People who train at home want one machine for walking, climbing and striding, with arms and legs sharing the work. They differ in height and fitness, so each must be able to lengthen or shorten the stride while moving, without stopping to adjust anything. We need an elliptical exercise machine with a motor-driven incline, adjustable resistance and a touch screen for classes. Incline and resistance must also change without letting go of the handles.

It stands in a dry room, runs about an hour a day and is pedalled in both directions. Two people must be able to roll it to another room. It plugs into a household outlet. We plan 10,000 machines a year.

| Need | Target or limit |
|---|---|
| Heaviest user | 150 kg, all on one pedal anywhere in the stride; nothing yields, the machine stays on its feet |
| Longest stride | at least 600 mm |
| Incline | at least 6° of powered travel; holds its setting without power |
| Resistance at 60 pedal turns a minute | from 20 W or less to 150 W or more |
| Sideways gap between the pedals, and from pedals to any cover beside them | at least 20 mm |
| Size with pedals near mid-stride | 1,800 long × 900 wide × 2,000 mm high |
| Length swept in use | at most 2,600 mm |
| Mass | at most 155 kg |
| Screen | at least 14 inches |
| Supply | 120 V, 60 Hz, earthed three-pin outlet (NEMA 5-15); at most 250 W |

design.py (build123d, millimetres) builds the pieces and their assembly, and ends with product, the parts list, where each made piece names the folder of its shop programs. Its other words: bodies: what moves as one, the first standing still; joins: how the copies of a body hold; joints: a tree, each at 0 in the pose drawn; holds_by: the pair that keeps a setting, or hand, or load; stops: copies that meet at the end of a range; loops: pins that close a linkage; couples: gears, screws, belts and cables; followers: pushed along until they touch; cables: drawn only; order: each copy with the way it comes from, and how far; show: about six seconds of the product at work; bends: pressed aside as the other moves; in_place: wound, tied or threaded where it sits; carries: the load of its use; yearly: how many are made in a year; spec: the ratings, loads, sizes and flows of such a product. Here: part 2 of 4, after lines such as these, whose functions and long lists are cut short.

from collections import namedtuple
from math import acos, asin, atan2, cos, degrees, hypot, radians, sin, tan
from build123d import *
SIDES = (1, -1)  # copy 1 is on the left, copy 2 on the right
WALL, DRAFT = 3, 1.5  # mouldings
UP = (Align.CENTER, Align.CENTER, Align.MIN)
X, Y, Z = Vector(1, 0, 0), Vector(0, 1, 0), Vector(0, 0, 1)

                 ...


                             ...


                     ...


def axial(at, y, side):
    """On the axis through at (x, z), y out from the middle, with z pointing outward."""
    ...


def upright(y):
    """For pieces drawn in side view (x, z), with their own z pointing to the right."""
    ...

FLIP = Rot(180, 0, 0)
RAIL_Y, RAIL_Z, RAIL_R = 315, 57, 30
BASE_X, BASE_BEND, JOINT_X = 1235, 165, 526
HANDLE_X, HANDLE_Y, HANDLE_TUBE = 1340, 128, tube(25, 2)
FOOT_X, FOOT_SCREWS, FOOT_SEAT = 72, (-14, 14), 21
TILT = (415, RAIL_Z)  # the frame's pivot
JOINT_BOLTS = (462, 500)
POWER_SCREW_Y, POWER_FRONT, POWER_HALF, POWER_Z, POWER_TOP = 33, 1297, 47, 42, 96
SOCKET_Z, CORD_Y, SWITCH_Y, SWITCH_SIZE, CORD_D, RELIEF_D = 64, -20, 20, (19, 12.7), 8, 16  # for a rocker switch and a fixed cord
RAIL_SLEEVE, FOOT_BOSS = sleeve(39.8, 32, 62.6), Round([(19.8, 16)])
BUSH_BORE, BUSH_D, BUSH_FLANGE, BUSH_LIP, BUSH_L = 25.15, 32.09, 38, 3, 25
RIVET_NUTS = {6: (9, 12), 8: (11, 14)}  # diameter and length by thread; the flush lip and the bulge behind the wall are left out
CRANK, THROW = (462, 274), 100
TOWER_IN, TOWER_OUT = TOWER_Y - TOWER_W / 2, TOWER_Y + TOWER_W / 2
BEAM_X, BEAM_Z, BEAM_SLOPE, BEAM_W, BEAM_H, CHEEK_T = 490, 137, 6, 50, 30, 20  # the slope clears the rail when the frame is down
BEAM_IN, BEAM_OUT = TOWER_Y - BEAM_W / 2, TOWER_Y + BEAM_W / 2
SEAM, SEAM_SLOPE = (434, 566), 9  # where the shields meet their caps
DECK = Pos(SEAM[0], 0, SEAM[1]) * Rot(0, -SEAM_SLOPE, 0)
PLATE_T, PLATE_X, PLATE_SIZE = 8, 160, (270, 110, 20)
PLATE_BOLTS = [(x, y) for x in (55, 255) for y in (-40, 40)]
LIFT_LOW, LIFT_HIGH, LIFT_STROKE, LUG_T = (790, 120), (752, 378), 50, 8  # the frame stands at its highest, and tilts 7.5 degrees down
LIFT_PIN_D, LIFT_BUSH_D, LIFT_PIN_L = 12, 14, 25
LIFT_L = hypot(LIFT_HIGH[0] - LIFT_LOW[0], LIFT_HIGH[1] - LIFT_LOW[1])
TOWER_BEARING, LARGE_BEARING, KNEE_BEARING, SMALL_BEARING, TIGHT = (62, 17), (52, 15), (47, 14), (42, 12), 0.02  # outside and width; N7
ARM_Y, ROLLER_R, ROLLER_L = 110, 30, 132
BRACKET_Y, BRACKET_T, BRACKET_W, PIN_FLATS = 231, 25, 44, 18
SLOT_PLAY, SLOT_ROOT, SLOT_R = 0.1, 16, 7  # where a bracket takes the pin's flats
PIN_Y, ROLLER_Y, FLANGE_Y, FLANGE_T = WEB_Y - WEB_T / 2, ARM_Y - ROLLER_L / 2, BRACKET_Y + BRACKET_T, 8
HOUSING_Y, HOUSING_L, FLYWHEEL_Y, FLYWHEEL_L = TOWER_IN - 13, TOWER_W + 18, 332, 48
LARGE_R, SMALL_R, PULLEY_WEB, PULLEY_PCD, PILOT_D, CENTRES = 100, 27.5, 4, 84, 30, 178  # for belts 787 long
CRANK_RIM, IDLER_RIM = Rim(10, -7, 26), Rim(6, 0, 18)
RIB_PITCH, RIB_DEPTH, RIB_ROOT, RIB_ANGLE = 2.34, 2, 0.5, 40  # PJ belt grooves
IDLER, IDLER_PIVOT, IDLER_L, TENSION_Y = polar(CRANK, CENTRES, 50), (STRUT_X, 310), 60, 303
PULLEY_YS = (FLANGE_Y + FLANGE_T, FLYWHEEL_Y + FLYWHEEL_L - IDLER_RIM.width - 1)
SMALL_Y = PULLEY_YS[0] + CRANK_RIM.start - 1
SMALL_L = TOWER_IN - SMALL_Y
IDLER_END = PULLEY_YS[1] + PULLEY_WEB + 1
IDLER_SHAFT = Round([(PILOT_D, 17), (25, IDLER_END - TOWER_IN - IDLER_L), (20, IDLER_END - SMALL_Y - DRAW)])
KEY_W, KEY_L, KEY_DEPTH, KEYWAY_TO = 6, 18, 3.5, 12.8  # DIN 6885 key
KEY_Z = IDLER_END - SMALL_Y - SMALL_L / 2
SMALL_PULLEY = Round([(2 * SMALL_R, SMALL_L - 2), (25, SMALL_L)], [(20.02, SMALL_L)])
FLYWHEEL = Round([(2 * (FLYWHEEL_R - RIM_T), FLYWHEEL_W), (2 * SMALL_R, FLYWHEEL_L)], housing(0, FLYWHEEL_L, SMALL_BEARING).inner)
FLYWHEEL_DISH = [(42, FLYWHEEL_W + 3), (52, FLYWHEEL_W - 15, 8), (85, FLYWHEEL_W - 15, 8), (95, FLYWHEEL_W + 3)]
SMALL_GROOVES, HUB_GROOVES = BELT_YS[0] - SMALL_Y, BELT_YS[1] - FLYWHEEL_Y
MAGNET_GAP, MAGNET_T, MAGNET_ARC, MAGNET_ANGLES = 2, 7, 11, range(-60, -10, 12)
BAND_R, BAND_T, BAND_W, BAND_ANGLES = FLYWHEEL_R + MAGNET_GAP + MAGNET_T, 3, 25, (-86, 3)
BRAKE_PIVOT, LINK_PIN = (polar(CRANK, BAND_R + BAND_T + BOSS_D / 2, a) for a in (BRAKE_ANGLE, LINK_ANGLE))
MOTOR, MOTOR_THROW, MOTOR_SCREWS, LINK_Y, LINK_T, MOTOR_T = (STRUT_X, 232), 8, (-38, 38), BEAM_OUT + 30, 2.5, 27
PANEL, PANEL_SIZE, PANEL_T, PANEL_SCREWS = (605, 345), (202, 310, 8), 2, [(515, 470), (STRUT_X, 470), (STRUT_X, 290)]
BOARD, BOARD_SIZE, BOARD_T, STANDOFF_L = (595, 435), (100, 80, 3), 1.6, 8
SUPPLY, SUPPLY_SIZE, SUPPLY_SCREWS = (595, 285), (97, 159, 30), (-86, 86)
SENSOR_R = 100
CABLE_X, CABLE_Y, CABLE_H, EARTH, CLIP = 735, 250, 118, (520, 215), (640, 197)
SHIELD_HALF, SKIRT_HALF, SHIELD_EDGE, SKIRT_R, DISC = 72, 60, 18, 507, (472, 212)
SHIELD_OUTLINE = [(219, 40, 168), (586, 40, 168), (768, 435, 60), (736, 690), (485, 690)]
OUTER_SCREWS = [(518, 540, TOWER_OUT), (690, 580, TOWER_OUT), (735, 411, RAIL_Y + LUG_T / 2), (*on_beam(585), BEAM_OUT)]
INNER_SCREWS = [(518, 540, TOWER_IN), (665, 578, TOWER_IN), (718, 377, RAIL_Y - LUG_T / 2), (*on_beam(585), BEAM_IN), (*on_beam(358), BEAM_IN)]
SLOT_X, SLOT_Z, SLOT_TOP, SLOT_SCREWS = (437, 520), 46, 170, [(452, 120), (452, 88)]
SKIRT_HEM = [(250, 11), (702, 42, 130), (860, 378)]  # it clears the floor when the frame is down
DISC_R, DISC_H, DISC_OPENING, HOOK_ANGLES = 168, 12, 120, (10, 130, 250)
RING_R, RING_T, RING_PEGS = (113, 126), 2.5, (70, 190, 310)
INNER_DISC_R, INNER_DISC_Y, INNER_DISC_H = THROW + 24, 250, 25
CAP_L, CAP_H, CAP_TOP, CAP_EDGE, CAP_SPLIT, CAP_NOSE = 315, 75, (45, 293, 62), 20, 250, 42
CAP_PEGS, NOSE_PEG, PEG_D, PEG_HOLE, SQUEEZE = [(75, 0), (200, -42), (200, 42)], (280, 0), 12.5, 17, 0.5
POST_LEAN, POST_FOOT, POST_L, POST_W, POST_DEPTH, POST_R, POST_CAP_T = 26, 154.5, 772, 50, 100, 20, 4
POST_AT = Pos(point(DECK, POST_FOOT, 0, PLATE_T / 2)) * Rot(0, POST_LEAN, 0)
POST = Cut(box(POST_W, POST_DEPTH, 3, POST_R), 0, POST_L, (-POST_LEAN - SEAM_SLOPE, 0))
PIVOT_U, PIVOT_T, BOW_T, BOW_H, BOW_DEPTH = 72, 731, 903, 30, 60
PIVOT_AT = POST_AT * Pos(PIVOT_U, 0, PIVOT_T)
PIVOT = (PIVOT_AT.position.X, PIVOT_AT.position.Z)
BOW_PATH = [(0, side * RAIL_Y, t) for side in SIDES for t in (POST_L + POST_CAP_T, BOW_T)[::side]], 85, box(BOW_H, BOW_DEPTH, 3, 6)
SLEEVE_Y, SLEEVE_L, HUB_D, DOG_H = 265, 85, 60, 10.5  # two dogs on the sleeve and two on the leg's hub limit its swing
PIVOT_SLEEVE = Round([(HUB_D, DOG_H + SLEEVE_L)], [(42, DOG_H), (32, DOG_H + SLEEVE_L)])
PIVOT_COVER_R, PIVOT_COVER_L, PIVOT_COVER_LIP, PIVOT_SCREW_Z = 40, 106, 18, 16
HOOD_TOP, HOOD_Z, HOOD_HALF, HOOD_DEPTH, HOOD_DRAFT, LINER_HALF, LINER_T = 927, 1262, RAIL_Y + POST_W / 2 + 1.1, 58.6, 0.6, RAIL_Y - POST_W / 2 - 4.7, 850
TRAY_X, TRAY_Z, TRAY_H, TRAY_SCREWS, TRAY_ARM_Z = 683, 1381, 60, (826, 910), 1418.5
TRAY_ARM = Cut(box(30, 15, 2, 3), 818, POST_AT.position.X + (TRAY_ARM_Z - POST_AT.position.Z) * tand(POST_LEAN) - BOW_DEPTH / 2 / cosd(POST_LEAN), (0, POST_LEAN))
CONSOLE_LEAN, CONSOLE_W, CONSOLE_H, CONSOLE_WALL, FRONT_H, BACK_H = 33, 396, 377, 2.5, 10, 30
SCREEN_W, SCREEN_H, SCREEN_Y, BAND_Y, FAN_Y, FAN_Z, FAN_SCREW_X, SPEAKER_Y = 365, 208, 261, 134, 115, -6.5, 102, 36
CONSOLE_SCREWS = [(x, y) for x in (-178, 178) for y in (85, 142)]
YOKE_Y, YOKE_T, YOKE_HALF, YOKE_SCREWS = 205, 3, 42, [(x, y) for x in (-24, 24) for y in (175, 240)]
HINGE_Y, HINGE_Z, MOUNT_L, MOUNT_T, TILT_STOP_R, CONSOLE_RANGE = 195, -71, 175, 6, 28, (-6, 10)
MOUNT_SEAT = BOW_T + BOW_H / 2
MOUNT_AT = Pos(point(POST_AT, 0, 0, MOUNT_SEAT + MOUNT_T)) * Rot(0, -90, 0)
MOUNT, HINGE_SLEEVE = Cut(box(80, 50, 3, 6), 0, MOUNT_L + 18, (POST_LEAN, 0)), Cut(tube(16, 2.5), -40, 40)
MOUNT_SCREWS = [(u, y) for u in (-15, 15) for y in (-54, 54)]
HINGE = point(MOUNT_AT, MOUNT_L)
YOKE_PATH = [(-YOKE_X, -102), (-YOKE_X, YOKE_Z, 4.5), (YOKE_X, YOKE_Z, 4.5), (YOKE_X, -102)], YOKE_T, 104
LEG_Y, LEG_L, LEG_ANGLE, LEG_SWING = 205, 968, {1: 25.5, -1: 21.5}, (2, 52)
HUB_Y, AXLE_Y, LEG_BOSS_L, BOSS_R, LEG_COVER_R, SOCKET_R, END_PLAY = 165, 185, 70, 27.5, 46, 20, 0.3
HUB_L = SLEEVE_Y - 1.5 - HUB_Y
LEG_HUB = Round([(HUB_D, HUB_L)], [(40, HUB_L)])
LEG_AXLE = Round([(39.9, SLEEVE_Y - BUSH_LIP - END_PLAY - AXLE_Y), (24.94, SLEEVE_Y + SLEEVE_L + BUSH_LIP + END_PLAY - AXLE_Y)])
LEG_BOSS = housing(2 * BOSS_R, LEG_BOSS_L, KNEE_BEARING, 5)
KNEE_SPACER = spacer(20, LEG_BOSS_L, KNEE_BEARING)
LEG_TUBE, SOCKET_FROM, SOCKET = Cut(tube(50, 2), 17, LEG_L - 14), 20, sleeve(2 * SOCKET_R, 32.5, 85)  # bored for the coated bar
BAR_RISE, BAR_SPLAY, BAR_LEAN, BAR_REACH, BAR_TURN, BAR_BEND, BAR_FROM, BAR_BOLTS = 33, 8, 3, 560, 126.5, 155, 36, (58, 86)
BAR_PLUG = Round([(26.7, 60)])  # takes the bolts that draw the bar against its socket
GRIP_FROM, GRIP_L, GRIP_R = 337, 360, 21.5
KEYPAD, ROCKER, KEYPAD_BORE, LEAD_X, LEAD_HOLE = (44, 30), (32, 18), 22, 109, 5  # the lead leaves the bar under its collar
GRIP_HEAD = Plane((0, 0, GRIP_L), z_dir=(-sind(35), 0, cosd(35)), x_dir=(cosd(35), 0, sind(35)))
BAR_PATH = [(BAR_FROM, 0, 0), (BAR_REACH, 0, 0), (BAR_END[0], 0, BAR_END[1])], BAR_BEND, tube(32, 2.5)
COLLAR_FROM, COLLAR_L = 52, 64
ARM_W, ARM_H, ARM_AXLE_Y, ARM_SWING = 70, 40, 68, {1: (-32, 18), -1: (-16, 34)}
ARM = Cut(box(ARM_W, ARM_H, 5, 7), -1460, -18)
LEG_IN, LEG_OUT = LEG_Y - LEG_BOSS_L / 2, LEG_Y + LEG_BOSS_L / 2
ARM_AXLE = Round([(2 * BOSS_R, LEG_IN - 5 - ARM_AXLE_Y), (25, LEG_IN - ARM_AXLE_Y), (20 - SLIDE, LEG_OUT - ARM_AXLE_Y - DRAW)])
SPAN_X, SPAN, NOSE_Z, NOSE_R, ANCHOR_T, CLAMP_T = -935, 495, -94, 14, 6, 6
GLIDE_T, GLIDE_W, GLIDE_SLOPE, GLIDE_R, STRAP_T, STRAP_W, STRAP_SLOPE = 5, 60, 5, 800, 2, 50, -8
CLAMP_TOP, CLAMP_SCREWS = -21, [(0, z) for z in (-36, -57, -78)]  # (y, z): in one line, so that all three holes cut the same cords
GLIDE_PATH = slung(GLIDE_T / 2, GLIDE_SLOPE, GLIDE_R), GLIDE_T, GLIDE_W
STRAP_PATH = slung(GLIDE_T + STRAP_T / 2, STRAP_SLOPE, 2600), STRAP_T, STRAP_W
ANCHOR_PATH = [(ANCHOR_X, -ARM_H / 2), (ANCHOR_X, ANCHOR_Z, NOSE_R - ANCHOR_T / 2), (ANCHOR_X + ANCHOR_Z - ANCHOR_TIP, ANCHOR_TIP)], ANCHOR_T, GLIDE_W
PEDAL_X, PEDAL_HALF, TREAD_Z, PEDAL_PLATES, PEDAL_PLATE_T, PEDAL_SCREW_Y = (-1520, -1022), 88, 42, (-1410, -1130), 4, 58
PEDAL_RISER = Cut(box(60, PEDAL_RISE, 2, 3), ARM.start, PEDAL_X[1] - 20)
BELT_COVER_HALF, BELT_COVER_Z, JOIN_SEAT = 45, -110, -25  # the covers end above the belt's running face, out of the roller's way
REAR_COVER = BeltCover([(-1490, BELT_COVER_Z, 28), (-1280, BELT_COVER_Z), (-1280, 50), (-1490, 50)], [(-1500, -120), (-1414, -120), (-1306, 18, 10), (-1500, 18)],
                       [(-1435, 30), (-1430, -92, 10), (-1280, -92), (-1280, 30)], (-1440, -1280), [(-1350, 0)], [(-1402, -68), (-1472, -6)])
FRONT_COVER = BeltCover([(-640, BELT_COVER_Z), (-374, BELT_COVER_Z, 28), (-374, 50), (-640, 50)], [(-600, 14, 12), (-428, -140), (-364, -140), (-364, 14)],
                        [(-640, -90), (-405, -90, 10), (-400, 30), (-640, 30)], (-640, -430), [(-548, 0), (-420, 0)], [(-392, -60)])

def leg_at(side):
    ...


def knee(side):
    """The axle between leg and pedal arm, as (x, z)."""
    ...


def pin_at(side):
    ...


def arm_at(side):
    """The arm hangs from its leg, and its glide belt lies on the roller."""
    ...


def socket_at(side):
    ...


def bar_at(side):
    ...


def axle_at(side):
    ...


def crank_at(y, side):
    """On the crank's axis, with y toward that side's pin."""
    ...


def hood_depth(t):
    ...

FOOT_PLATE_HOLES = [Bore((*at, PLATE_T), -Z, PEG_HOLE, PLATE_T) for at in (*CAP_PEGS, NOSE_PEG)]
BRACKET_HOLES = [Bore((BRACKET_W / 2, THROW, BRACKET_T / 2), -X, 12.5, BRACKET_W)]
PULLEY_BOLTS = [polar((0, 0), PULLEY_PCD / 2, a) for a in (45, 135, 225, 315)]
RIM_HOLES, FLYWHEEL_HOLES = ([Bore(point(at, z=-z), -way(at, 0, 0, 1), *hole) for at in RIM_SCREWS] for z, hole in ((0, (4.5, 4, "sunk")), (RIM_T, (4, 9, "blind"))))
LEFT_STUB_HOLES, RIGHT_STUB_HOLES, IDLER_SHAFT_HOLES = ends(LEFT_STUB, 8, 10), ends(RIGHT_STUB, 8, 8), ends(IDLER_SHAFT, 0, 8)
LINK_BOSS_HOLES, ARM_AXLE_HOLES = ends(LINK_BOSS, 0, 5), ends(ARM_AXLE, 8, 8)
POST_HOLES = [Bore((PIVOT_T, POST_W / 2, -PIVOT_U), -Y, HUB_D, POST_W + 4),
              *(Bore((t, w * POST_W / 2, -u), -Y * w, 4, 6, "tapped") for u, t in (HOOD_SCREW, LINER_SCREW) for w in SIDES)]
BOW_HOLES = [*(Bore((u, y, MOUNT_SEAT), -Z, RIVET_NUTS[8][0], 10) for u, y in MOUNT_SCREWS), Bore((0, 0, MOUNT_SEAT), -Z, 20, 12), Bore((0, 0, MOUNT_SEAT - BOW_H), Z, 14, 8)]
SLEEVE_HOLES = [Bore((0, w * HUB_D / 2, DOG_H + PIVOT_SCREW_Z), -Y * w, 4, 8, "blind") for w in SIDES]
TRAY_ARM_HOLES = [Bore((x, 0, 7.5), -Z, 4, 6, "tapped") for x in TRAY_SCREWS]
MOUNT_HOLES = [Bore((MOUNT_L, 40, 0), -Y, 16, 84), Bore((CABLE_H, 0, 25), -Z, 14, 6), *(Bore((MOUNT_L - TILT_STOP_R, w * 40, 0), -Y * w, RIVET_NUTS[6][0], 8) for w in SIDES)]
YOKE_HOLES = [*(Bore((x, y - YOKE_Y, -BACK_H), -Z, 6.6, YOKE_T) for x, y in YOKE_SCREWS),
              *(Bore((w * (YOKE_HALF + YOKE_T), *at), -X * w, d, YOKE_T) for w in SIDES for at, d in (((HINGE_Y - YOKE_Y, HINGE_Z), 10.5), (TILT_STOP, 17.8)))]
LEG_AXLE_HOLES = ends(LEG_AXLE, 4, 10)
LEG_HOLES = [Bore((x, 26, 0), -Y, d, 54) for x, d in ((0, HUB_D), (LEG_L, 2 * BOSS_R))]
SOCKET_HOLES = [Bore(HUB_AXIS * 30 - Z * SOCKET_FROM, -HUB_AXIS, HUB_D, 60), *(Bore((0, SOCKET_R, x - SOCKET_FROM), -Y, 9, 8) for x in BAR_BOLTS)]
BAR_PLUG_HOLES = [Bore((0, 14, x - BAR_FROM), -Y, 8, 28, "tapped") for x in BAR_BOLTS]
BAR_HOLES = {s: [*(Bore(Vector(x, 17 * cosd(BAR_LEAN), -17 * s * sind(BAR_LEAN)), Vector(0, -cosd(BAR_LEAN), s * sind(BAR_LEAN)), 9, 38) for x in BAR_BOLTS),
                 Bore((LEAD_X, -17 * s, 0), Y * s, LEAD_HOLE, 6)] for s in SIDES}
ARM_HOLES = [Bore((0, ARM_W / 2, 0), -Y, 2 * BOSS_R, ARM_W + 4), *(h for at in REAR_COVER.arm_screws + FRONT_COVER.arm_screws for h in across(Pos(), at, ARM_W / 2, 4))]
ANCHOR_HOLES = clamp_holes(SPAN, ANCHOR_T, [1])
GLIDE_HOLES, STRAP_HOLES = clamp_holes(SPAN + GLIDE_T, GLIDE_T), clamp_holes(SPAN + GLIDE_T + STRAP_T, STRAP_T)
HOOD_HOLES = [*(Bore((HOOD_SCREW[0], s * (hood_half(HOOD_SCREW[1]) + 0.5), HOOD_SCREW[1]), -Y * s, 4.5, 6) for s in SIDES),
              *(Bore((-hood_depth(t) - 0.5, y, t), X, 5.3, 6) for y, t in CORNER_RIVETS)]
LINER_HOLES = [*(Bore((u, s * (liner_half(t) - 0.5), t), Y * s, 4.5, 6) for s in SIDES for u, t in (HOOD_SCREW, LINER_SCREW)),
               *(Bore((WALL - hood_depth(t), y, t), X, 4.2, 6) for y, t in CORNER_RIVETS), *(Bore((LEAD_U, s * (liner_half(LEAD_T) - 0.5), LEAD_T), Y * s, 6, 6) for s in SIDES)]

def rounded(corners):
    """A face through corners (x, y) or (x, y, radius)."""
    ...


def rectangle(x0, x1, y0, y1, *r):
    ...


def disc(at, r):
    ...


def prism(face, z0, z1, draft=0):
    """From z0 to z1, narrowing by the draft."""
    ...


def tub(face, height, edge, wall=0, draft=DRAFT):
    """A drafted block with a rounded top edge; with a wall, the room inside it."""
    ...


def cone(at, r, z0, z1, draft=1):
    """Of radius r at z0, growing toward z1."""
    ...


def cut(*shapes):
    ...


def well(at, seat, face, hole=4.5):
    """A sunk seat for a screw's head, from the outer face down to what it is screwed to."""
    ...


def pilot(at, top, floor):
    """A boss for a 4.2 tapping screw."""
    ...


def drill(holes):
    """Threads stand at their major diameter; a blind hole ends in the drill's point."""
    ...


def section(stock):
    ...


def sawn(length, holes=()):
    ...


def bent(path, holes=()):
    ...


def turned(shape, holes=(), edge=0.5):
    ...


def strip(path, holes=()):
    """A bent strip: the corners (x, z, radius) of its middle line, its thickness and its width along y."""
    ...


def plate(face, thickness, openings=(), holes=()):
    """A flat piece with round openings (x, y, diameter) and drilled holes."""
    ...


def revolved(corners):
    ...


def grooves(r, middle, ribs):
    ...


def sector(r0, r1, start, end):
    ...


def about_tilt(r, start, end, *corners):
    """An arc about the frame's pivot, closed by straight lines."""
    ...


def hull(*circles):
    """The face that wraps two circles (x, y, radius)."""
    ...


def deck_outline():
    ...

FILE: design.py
def make_crank_bracket(allowance=0):
    half, slot, tip, root = BRACKET_W / 2, (PIN_FLATS + SLOT_PLAY) / 2 - allowance, THROW + 16, THROW - SLOT_ROOT + allowance
    outline = rounded([(-32, -32, 26), (32, -32, 26), (32, 20, 40), (half, 70, 40), (half, tip, 5), (slot, tip), (slot, root, SLOT_R),
                       (-slot, root, SLOT_R), (-slot, tip), (-half, tip, 5), (-half, 70, 40), (-32, 20, 40)])
    return plate(outline, BRACKET_T, [(0, 0, 30.3)], BRACKET_HOLES)


def pulley(rim):
    """Its bore centres it on the shaft, and four screws hold it to the flange."""
    pilot_r, inside, top = PILOT_D / 2 + 0.08, LARGE_R - 4, rim.start + rim.width
    overhang = [(inside - 0.2, 0), (inside, rim.start)] if rim.start else []
    with BuildPart() as part:
        add(revolved([(pilot_r, 0), *overhang, (LARGE_R, rim.start), (LARGE_R, top), (inside, top), (inside - 0.2, PULLEY_WEB), (pilot_r, PULLEY_WEB)]))
        add(revolved([(52, 1), (55, 1), (54.7, top - 3), (52.3, top - 3)]))
        with PolarLocations(0, 12):
            add(prism(rectangle(53.5, LARGE_R - 3, -1.4, 1.4), 1, top - 4, 1))
        cut(*(cone(at, 3.3, 0, top) for at in PULLEY_BOLTS))
        grooves(LARGE_R, rim.start + rim.width / 2, rim.ribs)
    return part.part


def make_crank_pulley(): return pulley(CRANK_RIM)
def make_large_pulley(): return pulley(IDLER_RIM)


def make_small_pulley():
    with BuildPart() as part:
        add(turned(SMALL_PULLEY))
        grooves(SMALL_R, SMALL_GROOVES, CRANK_RIM.ribs)
        cut(prism(rectangle(0, KEYWAY_TO, -KEY_W / 2, KEY_W / 2), 0, SMALL_L))
    return part.part


def make_key():
    with BuildPart() as part:
        with BuildSketch(Plane.YZ.offset(10 - KEY_DEPTH)), Locations((0, KEY_Z)):
            SlotOverall(KEY_L, KEY_W, rotation=90)
        extrude(amount=KEY_W)
    return part.part

def make_idler_shaft():
    with BuildPart() as part:
        add(turned(IDLER_SHAFT, IDLER_SHAFT_HOLES))
        cut(make_key())
    return part.part


def make_flywheel():
    with BuildPart() as part:
        add(turned(FLYWHEEL, FLYWHEEL_HOLES))
        cut(revolved(FLYWHEEL_DISH))
        grooves(SMALL_R, HUB_GROOVES, IDLER_RIM.ribs)
    return part.part

# Shields
def shield(outer):
    """Half of a side housing, open at the top, at the bottom and toward the base cover."""
    main, skirt = rounded(SHIELD_OUTLINE), about_tilt(SKIRT_R, 20, 58, (385, 200), (385, -20), (850, -20))
    with BuildPart() as part:
        add([tub(main, SHIELD_HALF, SHIELD_EDGE), tub(skirt, SKIRT_HALF, 9)])
        cut(tub(main, SHIELD_HALF, SHIELD_EDGE, WALL), tub(skirt, SKIRT_HALF, 9, WALL))
        keep = [*SKIRT_HEM, polar(SEAM, 430, SEAM_SLOPE), polar(SEAM, -186, SEAM_SLOPE)]
        add(prism(rounded(keep), 0, 80, 0.6), mode=Mode.INTERSECT)
        cut(prism(rectangle(300, 400, 0, 106), 0, RAIL_R + 8, 1))
        if outer:
            cut(cone(DISC, DISC_OPENING, SHIELD_HALF - 5, 80, 0))
        else:
            cut(cone(CRANK, INNER_DISC_R + 3, 40, 80, 1), prism(rectangle(SLOT_X[0] - 1, SLOT_X[1] + 1, 0, SLOT_TOP), 80, 0, 1))
            cut(prism(hull((*TILT, 23), (TILT[0], 0, 23)), 80, 0, 1))
        for x, z, y in OUTER_SCREWS if outer else INNER_SCREWS:
            well((x, z), y - RAIL_Y if outer else RAIL_Y - y, SHIELD_HALF, 5.5)
    return part.part


def make_right_outer_shield(): return shield(True)
def make_left_inner_shield(): return shield(False)
def make_left_outer_shield(): return shield(True).mirror(Plane.XY)
def make_right_inner_shield(): return shield(False).mirror(Plane.XY)


def make_left_slot_cover():
    with BuildPart() as part:
        add(prism(rectangle(SLOT_X[0] + 2, SLOT_X[1] - 1, SLOT_Z, SLOT_TOP), SHIELD_HALF - WALL, SHIELD_HALF, 1))
        cut(cone(CRANK, INNER_DISC_R + 3.5, 60, 80, 1))
        for at in SLOT_SCREWS:
            well(at, RAIL_Y - BEAM_IN + CHEEK_T, SHIELD_HALF)
    return part.part


def make_right_slot_cover(): return make_left_slot_cover().mirror(Plane.XY)


def make_shield_disc():
    """Snaps into the shield's opening; the accent ring hides the windows over its hooks."""
    r, inside = DISC_OPENING, DISC_H - 2.5
    with BuildPart() as part:
        add(revolved([(0, inside), (149.5, inside), (157, inside - 4), (DISC_R - 4.5, inside - 4), (DISC_R - 2.7, 0), (DISC_R, 0), (DISC_R - 2.5, DISC_H - 4), (158, DISC_H - 4), (150.5, DISC_H), (0, DISC_H)]))
        hook = [(r - 2.2, -6.5), (r - 0.8, -6.5), (r + 0.8, -3.7), (r + 0.8, -WALL - 0.1), (r - 0.1, -WALL - 0.1), (r - 0.25, DISC_H - 1), (r - 2.5, DISC_H - 1)]
        with PolarLocations(0, len(HOOK_ANGLES), HOOK_ANGLES[0]):
            add(prism(rectangle(r - 1, r + 3, -7, 7), 0, DISC_H + 1), mode=Mode.SUBTRACT)
            add(revolved(hook) & prism(rectangle(100, 130, -6, 6), DISC_H, -8, 1))
        cut(*(cone(polar((0, 0), sum(RING_R) / 2, a), 2, 0, DISC_H, 0) for a in RING_PEGS))
    return part.part


def make_accent_ring():
    with BuildPart() as part:
        add(revolved([(RING_R[0], 0), (RING_R[1], 0), (RING_R[1] - 1, RING_T, 1), (RING_R[0] + 1, RING_T, 1)]))
        add([cone(polar((0, 0), sum(RING_R) / 2, a), 1.85, -3, 0, 0) for a in RING_PEGS])
    return part.part


def make_inner_disc():
    """Turns with the crank, notched for its pin, with a boss for the cadence magnet."""
    floor, tip = INNER_DISC_Y - BRACKET_Y, INNER_DISC_Y - FLANGE_Y
    with BuildPart() as part:
        add(tub(disc((0, 0), INNER_DISC_R), INNER_DISC_H, 5))
        cut(tub(disc((0, 0), INNER_DISC_R), INNER_DISC_H, 5, 2.5))
        add(cone((0, 0), 12, floor, INNER_DISC_H - 1, 10))
        cut(cone((0, 0), 9, floor + 3, 30, 10), cone((0, 0), 6.05, floor, 30), prism(hull((0, THROW, 16), (0, 150, 16)), 30, -1, 1))
        add(cone((0, -SENSOR_R), 7.3, tip, INNER_DISC_H - 1))
        cut(cone((0, -SENSOR_R), 5.05, tip, tip + 4, 0), cone((0, -SENSOR_R), 4, INNER_DISC_H - 2.5, tip + 3))
    return part.part


def cap_block(wall):
    rear, front, half = CAP_TOP
    with BuildPart() as part:
        for z, face in ((0, rectangle(1.2 * wall, CAP_L - wall, wall - SHIELD_HALF, SHIELD_HALF - wall)),
                        (CAP_H - wall, rectangle(rear + 0.6 * wall, front - 0.7 * wall, 0.85 * wall - half, half - 0.85 * wall))):
            with BuildSketch(Plane.XY.offset(z)):
                add(face)
        loft(ruled=True)
        fillet([e for e in part.edges() if e.center().Z > 1], CAP_EDGE - wall)
    return part.part


def cap(nose):
    """The cap round the post's foot, or the nose that closes it in front; pegs press into rubber bushes in the foot plate."""
    gap, rear = 0.3 * nose, POST_FOOT + (CAP_H - 8) * tand(POST_LEAN + SEAM_SLOPE) - 63
    with BuildPart() as part:
        add(cap_block(0))
        cut(cap_block(WALL), prism(rectangle(rear, rear + 133, -POST_W / 2 - 1.5, POST_W / 2 + 1.5, POST_R), CAP_H + 1, 40, 1))
        add(prism(rectangle(CAP_SPLIT + gap, 340, gap - CAP_NOSE, CAP_NOSE - gap), 0, 80, 1), mode=Mode.INTERSECT if nose else Mode.SUBTRACT)
        for at in [NOSE_PEG] if nose else CAP_PEGS:
            add((cone(at, PEG_D / 2, PLATE_T / 2, CAP_H) & cap_block(1)) + cone(at, PEG_D / 2, -1, PLATE_T / 2, 0))
            cut(cone(at, 4, CAP_H, -2) & (cap_block(WALL) + cone(at, 9, -3, 5, 0)))
    return part.part


def make_shield_cap(): return cap(False)
def make_cap_nose(): return cap(True)


# Upright
def make_post(): return sawn(POST, POST_HOLES)
def make_bow(): return bent(BOW_PATH, BOW_HOLES)
def make_tray_arm(): return sawn(TRAY_ARM, TRAY_ARM_HOLES)
def make_mount_tube(): return sawn(MOUNT, MOUNT_HOLES)
def make_hinge_sleeve(): return sawn(HINGE_SLEEVE)
def make_yoke(): return strip(YOKE_PATH, YOKE_HOLES)
def make_foot_plate(): return plate(deck_outline(), PLATE_T, [(POST_FOOT + 15, 0, 24), *((*at, 9) for at in PLATE_BOLTS)], FOOT_PLATE_HOLES)
def make_mount_plate(): return plate(rectangle(-34, 34, -68, 68, 8), MOUNT_T, [(0, 0, 20), *((*at, 9) for at in MOUNT_SCREWS)])


def make_post_cap():
    """Open to the whole bore of the bow, so that no edge meets the cable."""
    u, y = POST_DEPTH / 2 - 0.5, POST_W / 2 - 0.5
    return plate(rectangle(-u, u, -y, y, POST_R - 0.5) - Face(section(BOW_PATH[2]).inner_wires()[0]).rotate(Axis.Z, 90), POST_CAP_T)


def dog_gap():
    """Between two dogs: room for a dog of the other piece, and for the leg's swing."""
    half = (180 + LEG_SWING[1] - LEG_SWING[0]) / 4
    return sector(12, 38, -half, half)


def make_pivot_sleeve():
    with BuildPart() as part:
        add(turned(PIVOT_SLEEVE, SLEEVE_HOLES))
        with PolarLocations(0, 2):
            cut(prism(dog_gap(), 0, DOG_H))
    return part.part


def make_pivot_cover_a():
    """Half of the drum round the pivot sleeve and the dogs; it lies along x and is notched for the post."""
    r, length, lip = PIVOT_COVER_R, PIVOT_COVER_L, PIVOT_COVER_LIP
    with BuildPart() as part:
        for wall, mode in ((0, Mode.ADD), (2.5, Mode.SUBTRACT)):
            add(Rot(0, 90, 0) * revolved([(0, -lip - wall), (r - wall, -lip - wall), (r - wall, length - 6 - wall, 10 - wall), (0, length - wall)]), mode=mode)
        split(bisect_by=Plane.XY.offset(0.1))
        add(prism(rectangle(-lip, 120, -50, 50), 0, 50, 1), mode=Mode.INTERSECT)
        post = RAIL_Y - SLEEVE_Y
        cut(prism(rectangle(post - POST_W / 2 - 2, post + POST_W / 2 + 2, -60, POST_DEPTH / 2 - PIVOT_U + 2, POST_R), 45, -1, 1))
        well((PIVOT_SCREW_Z, 0), HUB_D / 2, r - 0.5)
    return part.part


def make_pivot_cover_b(): return make_pivot_cover_a().mirror(Plane.XZ)


def arch(half, top, r):
    foot = half + (top - 650) * tand(DRAFT / 2)
    return rounded([(-foot, 650), (foot, 650), (half, top, r), (-half, top, r)])


def arch_block(face, depth, t, draft, edge=0):
    """A face (y, t) drawn out to depth on both sides at the height t, with drafted flanks and rounded edges."""
    low, high = (depth + (t - z) * tand(draft) for z in (600, 1000))
    with BuildPart() as part:
        with BuildSketch(Plane.YZ):
            add(face)
        extrude(amount=80, both=True)
        with BuildSketch(Plane.XZ):
            Polygon((-low, 600), (low, 600), (high, 1000), (-high, 1000), align=None)
        extrude(amount=500, both=True, mode=Mode.INTERSECT)
        if edge:
            fillet([e for e in part.edges() if abs(e.center().X) > 40 and 660 < e.center().Z < 950 and abs(e.center().Y) < 370], edge)
    return part.part


HOOD_HEM = Plane(POST_AT.inverse() * Pos(0, 0, HOOD_Z))


def make_hood(holes=HOOD_HOLES):
    """The cover over the top bow."""
    with BuildPart() as part:
        for wall, mode in ((0, Mode.ADD), (WALL, Mode.SUBTRACT)):
            add(arch_block(arch(HOOD_HALF - wall, HOOD_TOP - wall, 103 - wall), HOOD_DEPTH - wall, HOOD_TOP, HOOD_DRAFT, 12 - wall), mode=mode)
        split(bisect_by=HOOD_HEM)
        cut(arch_block(arch(299, 864, 70), 75, 0, 0), prism(rectangle(-35, 35, -69, 69, 8), 915, 935), prism(rectangle(-70, -45, -18, 18), 850, 902, 1))
        drill(holes)
    return part.part


def make_liner(holes=LINER_HOLES):
    """Closes the hood from below."""
    depth = hood_depth(880) - WALL - 0.1
    with BuildPart() as part:
        for wall, mode in ((0, Mode.ADD), (WALL, Mode.SUBTRACT)):
            add(arch_block(rectangle(-400, 400, 650, 980) - arch(LINER_HALF + wall, LINER_T + wall, 58 + wall), depth - wall, 880, -HOOD_DRAFT, 13 - wall), mode=mode)
        add(arch_block(arch(317, 880, 86), 75, 0, 0), mode=Mode.INTERSECT)
        split(bisect_by=HOOD_HEM)
        cut(*(prism(rectangle(36, 80, y - 50, y + 50), 900, 700, 1) for y in (-300, 300)))  # it slides in from behind
        drill(holes)
    return part.part


def make_tray():
    outline = rounded([(TRAY_X - 3, -60, 58), (1000, -76), (1000, 76), (TRAY_X - 3, 60, 58)])
    cup = rounded([(697, -46, 44), (810, -52, 16), (810, 52, 16), (697, 46, 44)])
    with BuildPart() as part:
        add(tub(outline, TRAY_H, 6, draft=3))
        cut(tub(outline, TRAY_H, 6, 2.5, 3))
        for wall, mode in ((0, Mode.ADD), (2.5, Mode.SUBTRACT)):
            add(tub(cup, TRAY_H - 4, 9, wall, 4).mirror(Plane.XY.offset((TRAY_H - 1 + 0.6 * wall) / 2)), mode=mode)
        flank = Pos(0, 0, -TRAY_Z) * POST_AT * Pos(-hood_depth(860) - 0.3, 0, 0) * Rot(0, 90, 0)
        split(bisect_by=Plane(flank), keep=Keep.BOTTOM)
        for x in TRAY_SCREWS:
            well((x, 0), TRAY_ARM_Z + 7.5 - TRAY_Z, TRAY_H)
    return part.part


# Console
def console_outline(): return rectangle(-CONSOLE_W / 2, CONSOLE_W / 2, 0, CONSOLE_H, 9)
def screen(margin): return rectangle(-SCREEN_W / 2 - margin, SCREEN_W / 2 + margin, SCREEN_Y - SCREEN_H / 2 - margin, SCREEN_Y + SCREEN_H / 2 + margin)


def frustum(low, z0, high, z1):
    with BuildPart() as part:
        for face, z in ((low, z0), (high, z1)):
            with BuildSketch(Plane.XY.offset(z)):
                add(face)
        loft(ruled=True)
    return part.part


def make_console_front():
    inside = FRONT_H - CONSOLE_WALL
    speaker = frustum(rectangle(-160, 160, SPEAKER_Y - 1, SPEAKER_Y + 1), FRONT_H - 6, rectangle(-190, 190, SPEAKER_Y - 29, SPEAKER_Y + 29), FRONT_H)
    with BuildPart() as part:
        add(tub(console_outline(), FRONT_H, 3))
        cut(tub(console_outline(), FRONT_H, 3, CONSOLE_WALL))
        add(Pos(0, 0, -CONSOLE_WALL) * speaker)
        cut(speaker, prism(screen(0.2), 0, FRONT_H))
        cut(prism(rectangle(-200, 200, BAND_Y, BAND_Y + 1.5), FRONT_H - 0.6, FRONT_H), prism(disc((0, CONSOLE_H - 6.5), 3), FRONT_H - 0.6, FRONT_H))
        cut(prism(rectangle(-92, 92, FAN_Y - 17, FAN_Y + 17, 4), FRONT_H - 0.8, FRONT_H))
        cut(*(prism(rectangle(x0, x1, FAN_Y + y - 2.5, FAN_Y + y + 2.5), inside, FRONT_H) for y in (-10, 0, 10) for x0, x1 in ((-86, -58), (-55, 55), (58, 86))))
        for at in CONSOLE_SCREWS:
            pilot(at, -5, inside)
        for side in SIDES:
            pilot((side * FAN_SCREW_X, FAN_Y), FAN_Z + 2, inside)
    return part.part


def make_console_back():
    rim, wall = 11, CONSOLE_WALL
    hump = frustum(rectangle(-165, 165, 25, 360), rim, rectangle(-90, 90, 135, 275), BACK_H)
    with BuildPart() as part:
        add([tub(console_outline(), rim, 4), hump])
        cut(tub(console_outline(), rim, 4, wall), Pos(0, 0, -wall) * hump)
        for at in CONSOLE_SCREWS:
            well(at, 5, rim)
        cut(*(cone(at, 3.3, BACK_H - 4, BACK_H, 0) for at in YOKE_SCREWS), cone((0, 144), 6, BACK_H - 4, BACK_H, 0))
        cut(*(prism(rectangle(-70, 70, y, y + 4), 40, 0, 1) for y in (70, 82, 94)))
    return part.part


# Legs, handlebars and pedal arms
def make_leg_axle(): return turned(LEG_AXLE, LEG_AXLE_HOLES)
def make_leg_tube(): return sawn(LEG_TUBE, LEG_HOLES)
def make_leg_boss(): return turned(LEG_BOSS)
def make_knee_spacer(): return turned(KNEE_SPACER)
def make_socket(): return turned(SOCKET, SOCKET_HOLES)
def make_bar_plug(): return turned(BAR_PLUG, BAR_PLUG_HOLES)
def make_left_handlebar(): return bent(BAR_PATH, BAR_HOLES[1])
def make_right_handlebar(): return bent(BAR_PATH, BAR_HOLES[-1])
def make_arm_tube(): return sawn(ARM, ARM_HOLES)

def make_arm_axle(): return turned(ARM_AXLE, ARM_AXLE_HOLES)
def make_anchor(): return strip(ANCHOR_PATH, ANCHOR_HOLES)
def make_glide_belt(): return strip(GLIDE_PATH, GLIDE_HOLES)
def make_strap(): return strip(STRAP_PATH, STRAP_HOLES)
def make_belt_clamp(): return plate(rectangle(-GLIDE_W / 2, GLIDE_W / 2, NOSE_Z + 1, CLAMP_TOP, 6), CLAMP_T, [(*at, 11) for at in CLAMP_SCREWS])

def make_pedal_riser(): return sawn(PEDAL_RISER)
def make_pedal_plate(): return plate(rectangle(-20, 20, -PEDAL_SCREW_Y - 12, PEDAL_SCREW_Y + 12, 6), PEDAL_PLATE_T, [(0, s * PEDAL_SCREW_Y, 5) for s in SIDES])
def make_axle_cover(): return revolved([(6.05, 0), (BOSS_R - 2.5, 0), (BOSS_R - 2.3, -1.5), (BOSS_R, -1.5), (BOSS_R - 0.3, 3, 2), (6.1, 3)])


def make_leg_hub():
    with BuildPart() as part:
        add(turned(LEG_HUB))
        with PolarLocations(0, 2, 90):
            cut(prism(dog_gap(), HUB_L - DOG_H, HUB_L))
    return part.part


def make_collar():
    """Pushed over the handlebar socket, with a slot on the inner side for the bolts."""
    with BuildPart() as part:
        add(revolved([(28, 0), (30.5, 0), (28.5, COLLAR_L, 8), (15.6, COLLAR_L), (15.6, COLLAR_L - 3), (26, COLLAR_L - 3, 5.5)]))
        with BuildSketch(Plane.XZ):
            add(rounded([(-9, -1), (9, -1), (8, BAR_BOLTS[1] - COLLAR_FROM + 9, 7), (-8, BAR_BOLTS[1] - COLLAR_FROM + 9, 7)]))
        extrude(amount=-40, mode=Mode.SUBTRACT)
    return part.part


def make_leg_cover():
    """A cup over the leg's hub, slotted for the leg and the handlebar socket."""
    length, rim = 108, SLEEVE_Y - 3
    with BuildPart() as part:
        add(tub(disc((0, 0), LEG_COVER_R), length, 14, draft=1))
        cut(tub(disc((0, 0), LEG_COVER_R), length, 14, 2.5, 1))
        for side in SIDES:
            with BuildSketch(Plane(Rot(0, 0, side * (90 + BAR_RISE) / 2) * Plane.YZ.location).offset(15)):
                add(rounded([(-28, -1), (28, -1), (26.5, rim - LEG_Y + 27, 26), (-26.5, rim - LEG_Y + 27, 26)]))
            extrude(amount=40, mode=Mode.SUBTRACT)
        well((0, 0), rim - AXLE_Y, length)
    return part.part


def grip_bore():
    return cone((0, 0), 15.6, -40, GRIP_L + 20, 0).split(GRIP_HEAD.offset(-5), Keep.BOTTOM) + cone((0, 0), KEYPAD_BORE / 2, 0, GRIP_L + 20, 0)


def make_grip():
    """A sleeve with a seam along each side, and a flared, slanting head that takes the thumb switch."""
    with BuildPart() as part:
        add(revolved([(0, 0), (GRIP_R - 1, 0, 2), (GRIP_R, GRIP_L - 70, 400), (GRIP_R + 1.9, GRIP_L + 25), (0, GRIP_L + 25)]))
        split(bisect_by=GRIP_HEAD, keep=Keep.BOTTOM)
        fillet(part.faces().filter_by(GRIP_HEAD).sort_by(Axis.Z)[-1].edges(), 3)
        cut(grip_bore(), *(prism(rectangle(7, 8.5, *sorted((s * 18, s * 25))), -1, GRIP_L - 50) for s in SIDES))
    return part.part


def pedal_block(wall):
    """The pedal's rim stands higher at the toe and on the inner side."""
    rear, front = PEDAL_X
    with BuildPart() as part:
        add(Pos(0, 0, 5) * tub(rounded([(rear - 40, -PEDAL_HALF), (front, -PEDAL_HALF, 50), (front, PEDAL_HALF, 50), (rear - 40, PEDAL_HALF)]), 95, 0, wall, 2))
        split(bisect_by=Plane((front, 0, 78), z_dir=(-0.04, 0.08, 1)).offset(-wall), keep=Keep.BOTTOM)
        split(bisect_by=Plane((rear, 0, 5), z_dir=(-1, 0, 0.5)).offset(-wall), keep=Keep.BOTTOM)
        half = PEDAL_HALF - 11 + wall
        basin = rounded([(rear - 60, -half), (front - 11 + wall, -half, 39 + wall), (front - 11 + wall, half, 39 + wall), (rear - 60, half)])
        cut(tub(basin, 100 - TREAD_Z + wall, 5 + wall, draft=5).mirror(Plane.XY.offset(50)))
    return part.part


def make_left_pedal():
    rear, front = PEDAL_X
    top, floor = ARM_H / 2, TREAD_Z - WALL
    with BuildPart() as part:
        add(pedal_block(0))
        cut(pedal_block(WALL))
        add([prism(rectangle(rear + 22, front - 20, y - 1.2, y + 1.2), floor + 1, top, 0.6) for y in (-26, 0, 26)])
        add([prism(rectangle(x - 1.2, x + 1.2, -68, 68), floor + 1, top, 0.6) for x in range(rear + 75, front - 50, 70)])
        cut(Plane.XZ * prism(rounded([(rear, 4), (front, 4), (front, top)]), ARM_W / 2, PEDAL_HALF + 1))  # the inner hem rises toward the toe, and passes the crank web when the belt stretches
        for x in PEDAL_PLATES:
            cut(prism(rectangle(x - 25, x + 25, -74, 74), top - 1, top + PEDAL_PLATE_T, 5))
            for side in SIDES:
                pilot((x, side * PEDAL_SCREW_Y), top + PEDAL_PLATE_T, floor)
        border = [rectangle(rear + 28 + k, front - 26 - k, k - 66.5, 66.5 - k, 26 - k) for k in (0, 2)]
        add(prism(border[0] - border[1], TREAD_Z, TREAD_Z + 1))
        with Locations((rear + 250, 0)):
            with GridLocations(36, 0, 12, 1):
                add(prism(rectangle(-3, 3, -62, 62, 2.5), TREAD_Z, TREAD_Z + 1, 10))
            with GridLocations(36, 26, 12, 5):
                add(prism(hull((0, -4, 4.5), (0, 4, 4.5)), TREAD_Z, TREAD_Z + 2, 15))
    return part.part


def make_right_pedal(): return make_left_pedal().mirror(Plane.XZ)


def belt_cover(sizes, has_heads):
    """Half of the cover round a belt anchor, open toward the belt."""
    with BuildPart() as part:
        add(tub(rounded(sizes.outline), BELT_COVER_HALF, 10))
        cut(tub(rounded(sizes.outline), BELT_COVER_HALF, 10, WALL), prism(rounded(sizes.panel), BELT_COVER_HALF - 0.8, 50))
        add(prism(rounded(sizes.keep), 0, 50, 1), mode=Mode.INTERSECT)
        cut(prism(rectangle(ARM.start, 0, -ARM_H / 2 - 1.5, 60), 0, ARM_W / 2 + 0.5, 1))
        cut(prism(rectangle(*sizes.mouth, BELT_COVER_Z - 10, BELT_COVER_Z + 10), 0, GLIDE_W / 2 + 2, 1))
        for at in sizes.arm_screws:
            well(at, ARM_W / 2, BELT_COVER_HALF)
        for at in sizes.join_screws:
            well(at, JOIN_SEAT, BELT_COVER_HALF) if has_heads else pilot(at, -JOIN_SEAT, BELT_COVER_HALF - WALL)
    return part.part


def make_rear_belt_cover_a(): return belt_cover(REAR_COVER, True)
def make_rear_belt_cover_b(): return belt_cover(REAR_COVER, False).mirror(Plane.XY)
def make_front_belt_cover_a(): return belt_cover(FRONT_COVER, True)
def make_front_belt_cover_b(): return belt_cover(FRONT_COVER, False).mirror(Plane.XY)


# Bought parts
def make_screw(d, length, head_d, head_h, key, crown=0):
    with BuildPart() as part:
        Cylinder(head_d / 2, head_h, align=UP)
        chamfer(part.edges().sort_by(Axis.Z)[-1], crown or head_h / 10)
        add(cone((0, 0), d / 2, -length, 0, 0))
        with BuildSketch(Plane.XY.offset(head_h)):
            RegularPolygon(key / 2, 6, major_radius=False)
        extrude(amount=-head_h / 2, mode=Mode.SUBTRACT)
    return part.part


def make_cap_screw(d, length): return make_screw(d, length, {6: 10, 8: 13, 10: 16, 12: 18}[d], d, 0.8 * d)
def make_button_screw(d, length): return make_screw(d, length, 1.75 * d, 0.55 * d, 0.6 * d, 0.42 * d)
def make_pan_screw(d, length): return make_screw(d, length, 8 if d > 3 else 5.6, 3.1 if d > 3 else 2.4, 2.5, 1.4)
def make_ring(bore, d, t): return plate(disc((0, 0), d / 2), t, [(0, 0, bore)])
def make_magnet(): return plate(sector(BAND_R - MAGNET_T, BAND_R, -MAGNET_ARC / 2, MAGNET_ARC / 2), BAND_W)
def make_levelling_foot(): return revolved([(0, 0), (23, 0), (21, 11, 3), (5, 11), (5, 42), (0, 42)])
def make_grommet(bore, hole, flange): return make_ring(bore, flange, 1.5) + Pos(0, 0, -5) * make_ring(bore, hole + 0.2, 5)
def make_cable_clip(): return plate(rectangle(-5, 5, -5, 14), 1, [(0, 0, 4.5)]) + Pos(-5, 14, 5) * Rot(0, 90, 0) * make_ring(CORD_D, CORD_D + 1.9, 10)
def make_strain_relief(): return revolved([(CORD_D / 2, -8), (7.5, -8), (8.4, -3.7), (7.95, -3.7), (7.95, 0), (9.5, 0), (9, 4), (CORD_D / 2, 4)])
def make_switch(): return snap_in(*SWITCH_SIZE, 11, 1.1, 2) + [prism(rectangle(-8, 8, -5, 5), 2, 5, 30), *(prism(rectangle(x - 0.4, x + 0.4, y - 2.4, y + 2.4), -17, -11) for x in (-3.5, 3.5) for y in (-3.5, 3.5))]


def snap_in(w, h, depth, rim, front):
    """A body with a flange in front of the wall and two barbs behind it."""
    with BuildPart() as part:
        add([prism(rectangle(-w / 2, w / 2, -h / 2, h / 2), -depth, 0), prism(rectangle(-w / 2 - rim, w / 2 + rim, -h / 2 - rim, h / 2 + rim), 0, front)])
        with BuildSketch(Plane.XZ):
            Polygon((-w / 2 - 0.7, -2.3), (-w / 2, -8), (w / 2, -8), (w / 2 + 0.7, -2.3), align=None)
        extrude(amount=3, both=True)
    return part.part


def make_plug():
    """NEMA 5-15P, with its cord end at the origin."""
    blades = [prism(rectangle(x - 0.75, x + 0.75, -7.2, -0.8), 32, 48) for x in (-6.35, 6.35)]
    return prism(rectangle(-14, 14, -13, 13, 7), 0, 32) + [*blades, cone((0, 7.9), 2.4, 32, 53, 0)]


def make_thumb_switch():
    """A bezel with a two-way rocker, on a round body that is pushed into the grip."""
    with BuildPart() as part:
        add(cone((0, 0), KEYPAD_BORE / 2 + 0.3, GRIP_L - 20, GRIP_L + 20, 0).split(GRIP_HEAD, Keep.BOTTOM))
        for size, height in ((KEYPAD, 1.5), (ROCKER, 4)):
            with BuildSketch(GRIP_HEAD):
                SlotOverall(*size)
            extrude(amount=height)
    return part.part


def make_shoulder_screw(d, length, shoulder_d, shoulder_l, head_d, head_h):
    return make_screw(shoulder_d - 0.05, shoulder_l, head_d, head_h, shoulder_d / 2) + cone((0, 0), d / 2, -shoulder_l - length, -shoulder_l, 0)


def make_nut(d, flats, height):
    return plate(RegularPolygon(flats / 2, 6, major_radius=False).face(), height, [(0, 0, d)])


def make_locknut(d):
    return make_nut(d, {10: 16, 12: 18}[d], 0.85 * d) + make_ring(d, 1.4 * d, 1.15 * d)


def make_rivet_nut(d):
    body, length = RIVET_NUTS[d]
    return prism(disc((0, 0), body / 2) - disc((0, 0), d / 2), -length, 0)


def make_push_rivet():
    pin = revolved([(0, -11), (1.5, -11), (2.6, -6.9), (2, -6.9), (2, 0), (4, 0), (4, 2, 1.5), (0, 2)])
    return pin - prism(rectangle(-0.8, 0.8, -3, 3), -11, -0.5)


def make_sunk_screw():
    return revolved([(0, -10), (2, -10), (2, -2.48), (4.48, 0), (0, 0)]) - prism(RegularPolygon(1.25, 6, major_radius=False).face(), -1.5, 0)


def make_drive_belt(large, small, ribs):
    """Only its back, without the ribs that lie in the pulleys' grooves"""
    outer, inner = (hull((*large, LARGE_R + t), (*small, SMALL_R + t)) for t in (2, 0))
    return prism(outer - inner, -ribs * RIB_PITCH / 2, ribs * RIB_PITCH / 2)


def fork(z, way):
    """An actuator's clevis, with its pin at the height z."""
    eye = Plane.XZ * prism(hull((0, z, 12), (0, z + way * 24, 12)), -12, 12) - Plane.XZ * cone((0, z), LIFT_PIN_D / 2, -12, 12, 0)
    return eye - prism(rectangle(-20, 20, -LUG_T / 2 - 0.2, LUG_T / 2 + 0.2), z + way * 24, z - way * 20)


def make_lift_case():
    with BuildPart() as part:
        add([fork(0, 1), prism(rectangle(-22, 58, -24, 24, 16), 26, 56), cone((0, 0), 16, 56, 170, 0), cone((38, 0), 19, 56, 125, 0)])
        cut(cone((0, 0), 10.1, 60, 170, 0))
    return part.part


def make_lift_rod(): return fork(LIFT_L, -1) + cone((0, 0), 10, 61 + LIFT_STROKE, LIFT_L - 26, 0)


def make_brake_motor():
    with BuildPart() as part:
        add([prism(rectangle(-24, 24, -30, 30, 6), 0, MOTOR_T), plate(rectangle(-9, 9, -46, 46, 4), 3, [(0, z, 4.5) for z in MOTOR_SCREWS])])
        cut(cone((0, 0), 4.05, 10, MOTOR_T, 0))
    return part.part


def make_brake_disc():
    top = LINK_Y - TOWER_OUT
    return cone((0, 0), 4, 10, top, 0) + cone((0, 0), 15, MOTOR_T + 0.2, top, 0) - cone((MOTOR_THROW, 0), 2.5, MOTOR_T, top, 0)


def make_supply():
    w, h, t = SUPPLY_SIZE
    return prism(rectangle(-w / 2, w / 2, -h / 2, h / 2), 0, t) + plate(rectangle(-12, 12, -92, 92), 1.5, [(0, z, 4.5) for z in SUPPLY_SCREWS])


def make_reed_switch(): return prism(rectangle(-12, 12, -6, 6), 0, 22) + plate(rectangle(0, 27, -6, 6), 3, [(20, 0, 4.5)])


def make_display():
    inside = FRONT_H - CONSOLE_WALL
    with BuildPart() as part:
        add([prism(screen(0), inside, FRONT_H - 0.5), prism(screen(5), -4, inside), prism(rectangle(-60, 60, 160, 260, 6), CONSOLE_WALL - BACK_H, -4)])
        cut(*(cone(at, 3, -BACK_H, -15, 0) for at in YOKE_SCREWS))
    return part.part


def make_fan():
    ears = plate(rectangle(-FAN_SCREW_X - 6, FAN_SCREW_X + 6, -6, 6), 2, [(s * FAN_SCREW_X, 0, 4.5) for s in SIDES])
    return prism(rectangle(-88, 88, -15, 15, 4), -7.5, 12.5) + ears


def make_warning_label():
    """On the console's face, between the speaker and the fan."""
    return plate(rectangle(-80, 80, 69, 93, 3), 0.3)


# Where the copies stand
def both(place): return [place(side) for side in SIDES]
def each(places): return [at for side in SIDES for at in places(side)]
def seats(at, y, length, bearing=SMALL_BEARING): return each(lambda s: [axial(at(s), y + k, s) for k in (0, length - bearing[1])])
def deck(side, z): return DECK * Pos(0, side * RAIL_Y, z)
def anchors(side): return [arm_at(side) * Pos(SPAN_X, 0, 0) * Rot(0, 0, turn) for turn in (180, 0)]
def arm_side(side): return arm_at(side) * upright(0)
def arm_end(side, y): return arm_at(side) * axial((0, 0), y - ARM_Y, side)
def left(at, y): return upright(y) * Pos(*at)


def bushes(at, y, length):
    return each(lambda s: [axial(at, y - BUSH_LIP, s), axial(at, y + length + BUSH_LIP, s) * FLIP])


RAIL_SLEEVE_Y = RAIL_Y - RAIL_SLEEVE.outer[0][1] / 2
BUSHES = bushes(TILT, RAIL_SLEEVE_Y, RAIL_SLEEVE.outer[0][1]) + bushes(PIVOT, SLEEVE_Y, SLEEVE_L)
CRANK_SEATS, PIN_SEATS = seats(lambda s: CRANK, HOUSING_Y, HOUSING_L, TOWER_BEARING), seats(pin_at, ROLLER_Y, ROLLER_L, LARGE_BEARING)
KNEE_SEATS = seats(knee, LEG_IN, LEG_BOSS_L, KNEE_BEARING)
DRIVE_SEATS = seats(lambda s: IDLER, TOWER_IN, IDLER_L)[2:] + seats(lambda s: CRANK, FLYWHEEL_Y, FLYWHEEL_L)[2:]
CRANK_SPACERS, PIN_SPACERS, KNEE_SPACERS, DRIVE_SPACERS = ([at * Pos(0, 0, width) for at in places[::2]] for places, (_, width) in (
    (CRANK_SEATS, TOWER_BEARING), (PIN_SEATS, LARGE_BEARING), (KNEE_SEATS, KNEE_BEARING), (DRIVE_SEATS, SMALL_BEARING)))
PULLEYS = [axial(at, y, -1) for at, y in zip((CRANK, IDLER), PULLEY_YS)]
IDLER_SHAFT_AT = axial(IDLER, IDLER_END, -1) * FLIP
AXLE_ENDS = each(lambda s: [arm_end(s, ARM_AXLE_Y) * FLIP, arm_end(s, LEG_OUT)])
SMALL_WASHERS = [*AXLE_ENDS, axial(IDLER, SMALL_Y, -1) * FLIP, axial(CRANK, FLYWHEEL_Y + FLYWHEEL_L, -1)]
LARGE_WASHERS = [*both(lambda s: axle_at(s) * Pos(0, 0, LEG_AXLE.outer[1][1])), axial(CRANK, HOUSING_Y + HOUSING_L, 1)]
INNER_DISCS = both(lambda s: crank_at(INNER_DISC_Y, s) * Rot(0, 180, 0))
DISCS = both(lambda s: Plane((DISC[0], s * (RAIL_Y + SHIELD_HALF), DISC[1]), x_dir=X, z_dir=Y * s).location)
LEG_COVERS = both(lambda s: leg_at(s) * Rot(0, (90 + BAR_RISE) / 2, 0) * Plane((0, s * (SLEEVE_Y - 3 - LEG_Y), 0), x_dir=-Z, z_dir=-Y * s).location)
PIVOT_COVERS = {(s, up): PIVOT_AT * Plane((0, s * SLEEVE_Y, 0), x_dir=Y * s, z_dir=Z * up).location for s in SIDES for up in SIDES}
GRIPS = both(lambda s: bar_at(s) * Pos(BAR_REACH, 0, 0) * Rot(0, 90 - BAR_TURN, 0) * Pos(0, 0, GRIP_FROM) * Rot(0, 0, 180))
SOCKETS = both(lambda s: socket_at(s) * Rot(90 - 90 * s, 0, 0))

LIFT_PINS = [axial(at, RAIL_Y + LIFT_PIN_L / 2, 1) for at in (LIFT_LOW, LIFT_HIGH)]
BOARD_AT = axial(BOARD, TOWER_OUT, 1)
SWITCH_AT = Plane((POWER_FRONT, SWITCH_Y, SOCKET_Z), x_dir=Y, z_dir=X).location
RELIEFS = [facing((POWER_FRONT, CORD_Y, SOCKET_Z), X), Pos(CABLE_X, RAIL_Y, RAIL_Z + RAIL_R)]
PLUG_AT = Plane((HANDLE_X + 20, 200, 13), x_dir=Y, z_dir=X).location
GROMMETS = [facing((BASE_X + RAIL_R, 0, RAIL_Z), X), POST_AT * Pos(0, 0, MOUNT_SEAT - BOW_H) * FLIP, *both(lambda s: facing((TILT[0] + 20, s * CABLE_Y, RAIL_Z), X)), MOUNT_AT * Pos(CABLE_H, 0, 25)]

SMALL_RIVET_NUTS = [axial(BRAKE_PIVOT, BEAM_OUT, -1), *both(lambda s: facing(HINGE + Y * 40 * s - Z * TILT_STOP_R, Y * s))]
EARTH_SEATS = [Pos(BASE_X, 0, RAIL_Z + RAIL_R), axial(EARTH, TOWER_OUT + PANEL_T, 1)]
PULLEY_SEATS = [at * Pos(*xy, PULLEY_WEB) for at in PULLEYS for xy in PULLEY_BOLTS]
COVER_SIZES = (REAR_COVER, FRONT_COVER)
SCREWS = {  # z points out of the head
    "Joint bolt": each(lambda s: [Pos(x, s * RAIL_Y, RAIL_Z + RAIL_R) for x in JOINT_BOLTS]),
    "Joint nut": each(lambda s: [Pos(x, s * RAIL_Y, RAIL_Z - RAIL_R) * FLIP for x in JOINT_BOLTS]),
    "Foot screw": each(lambda s: [Pos(FOOT_X + x, s * RAIL_Y, FOOT_SEAT) * FLIP for x in FOOT_SCREWS]),
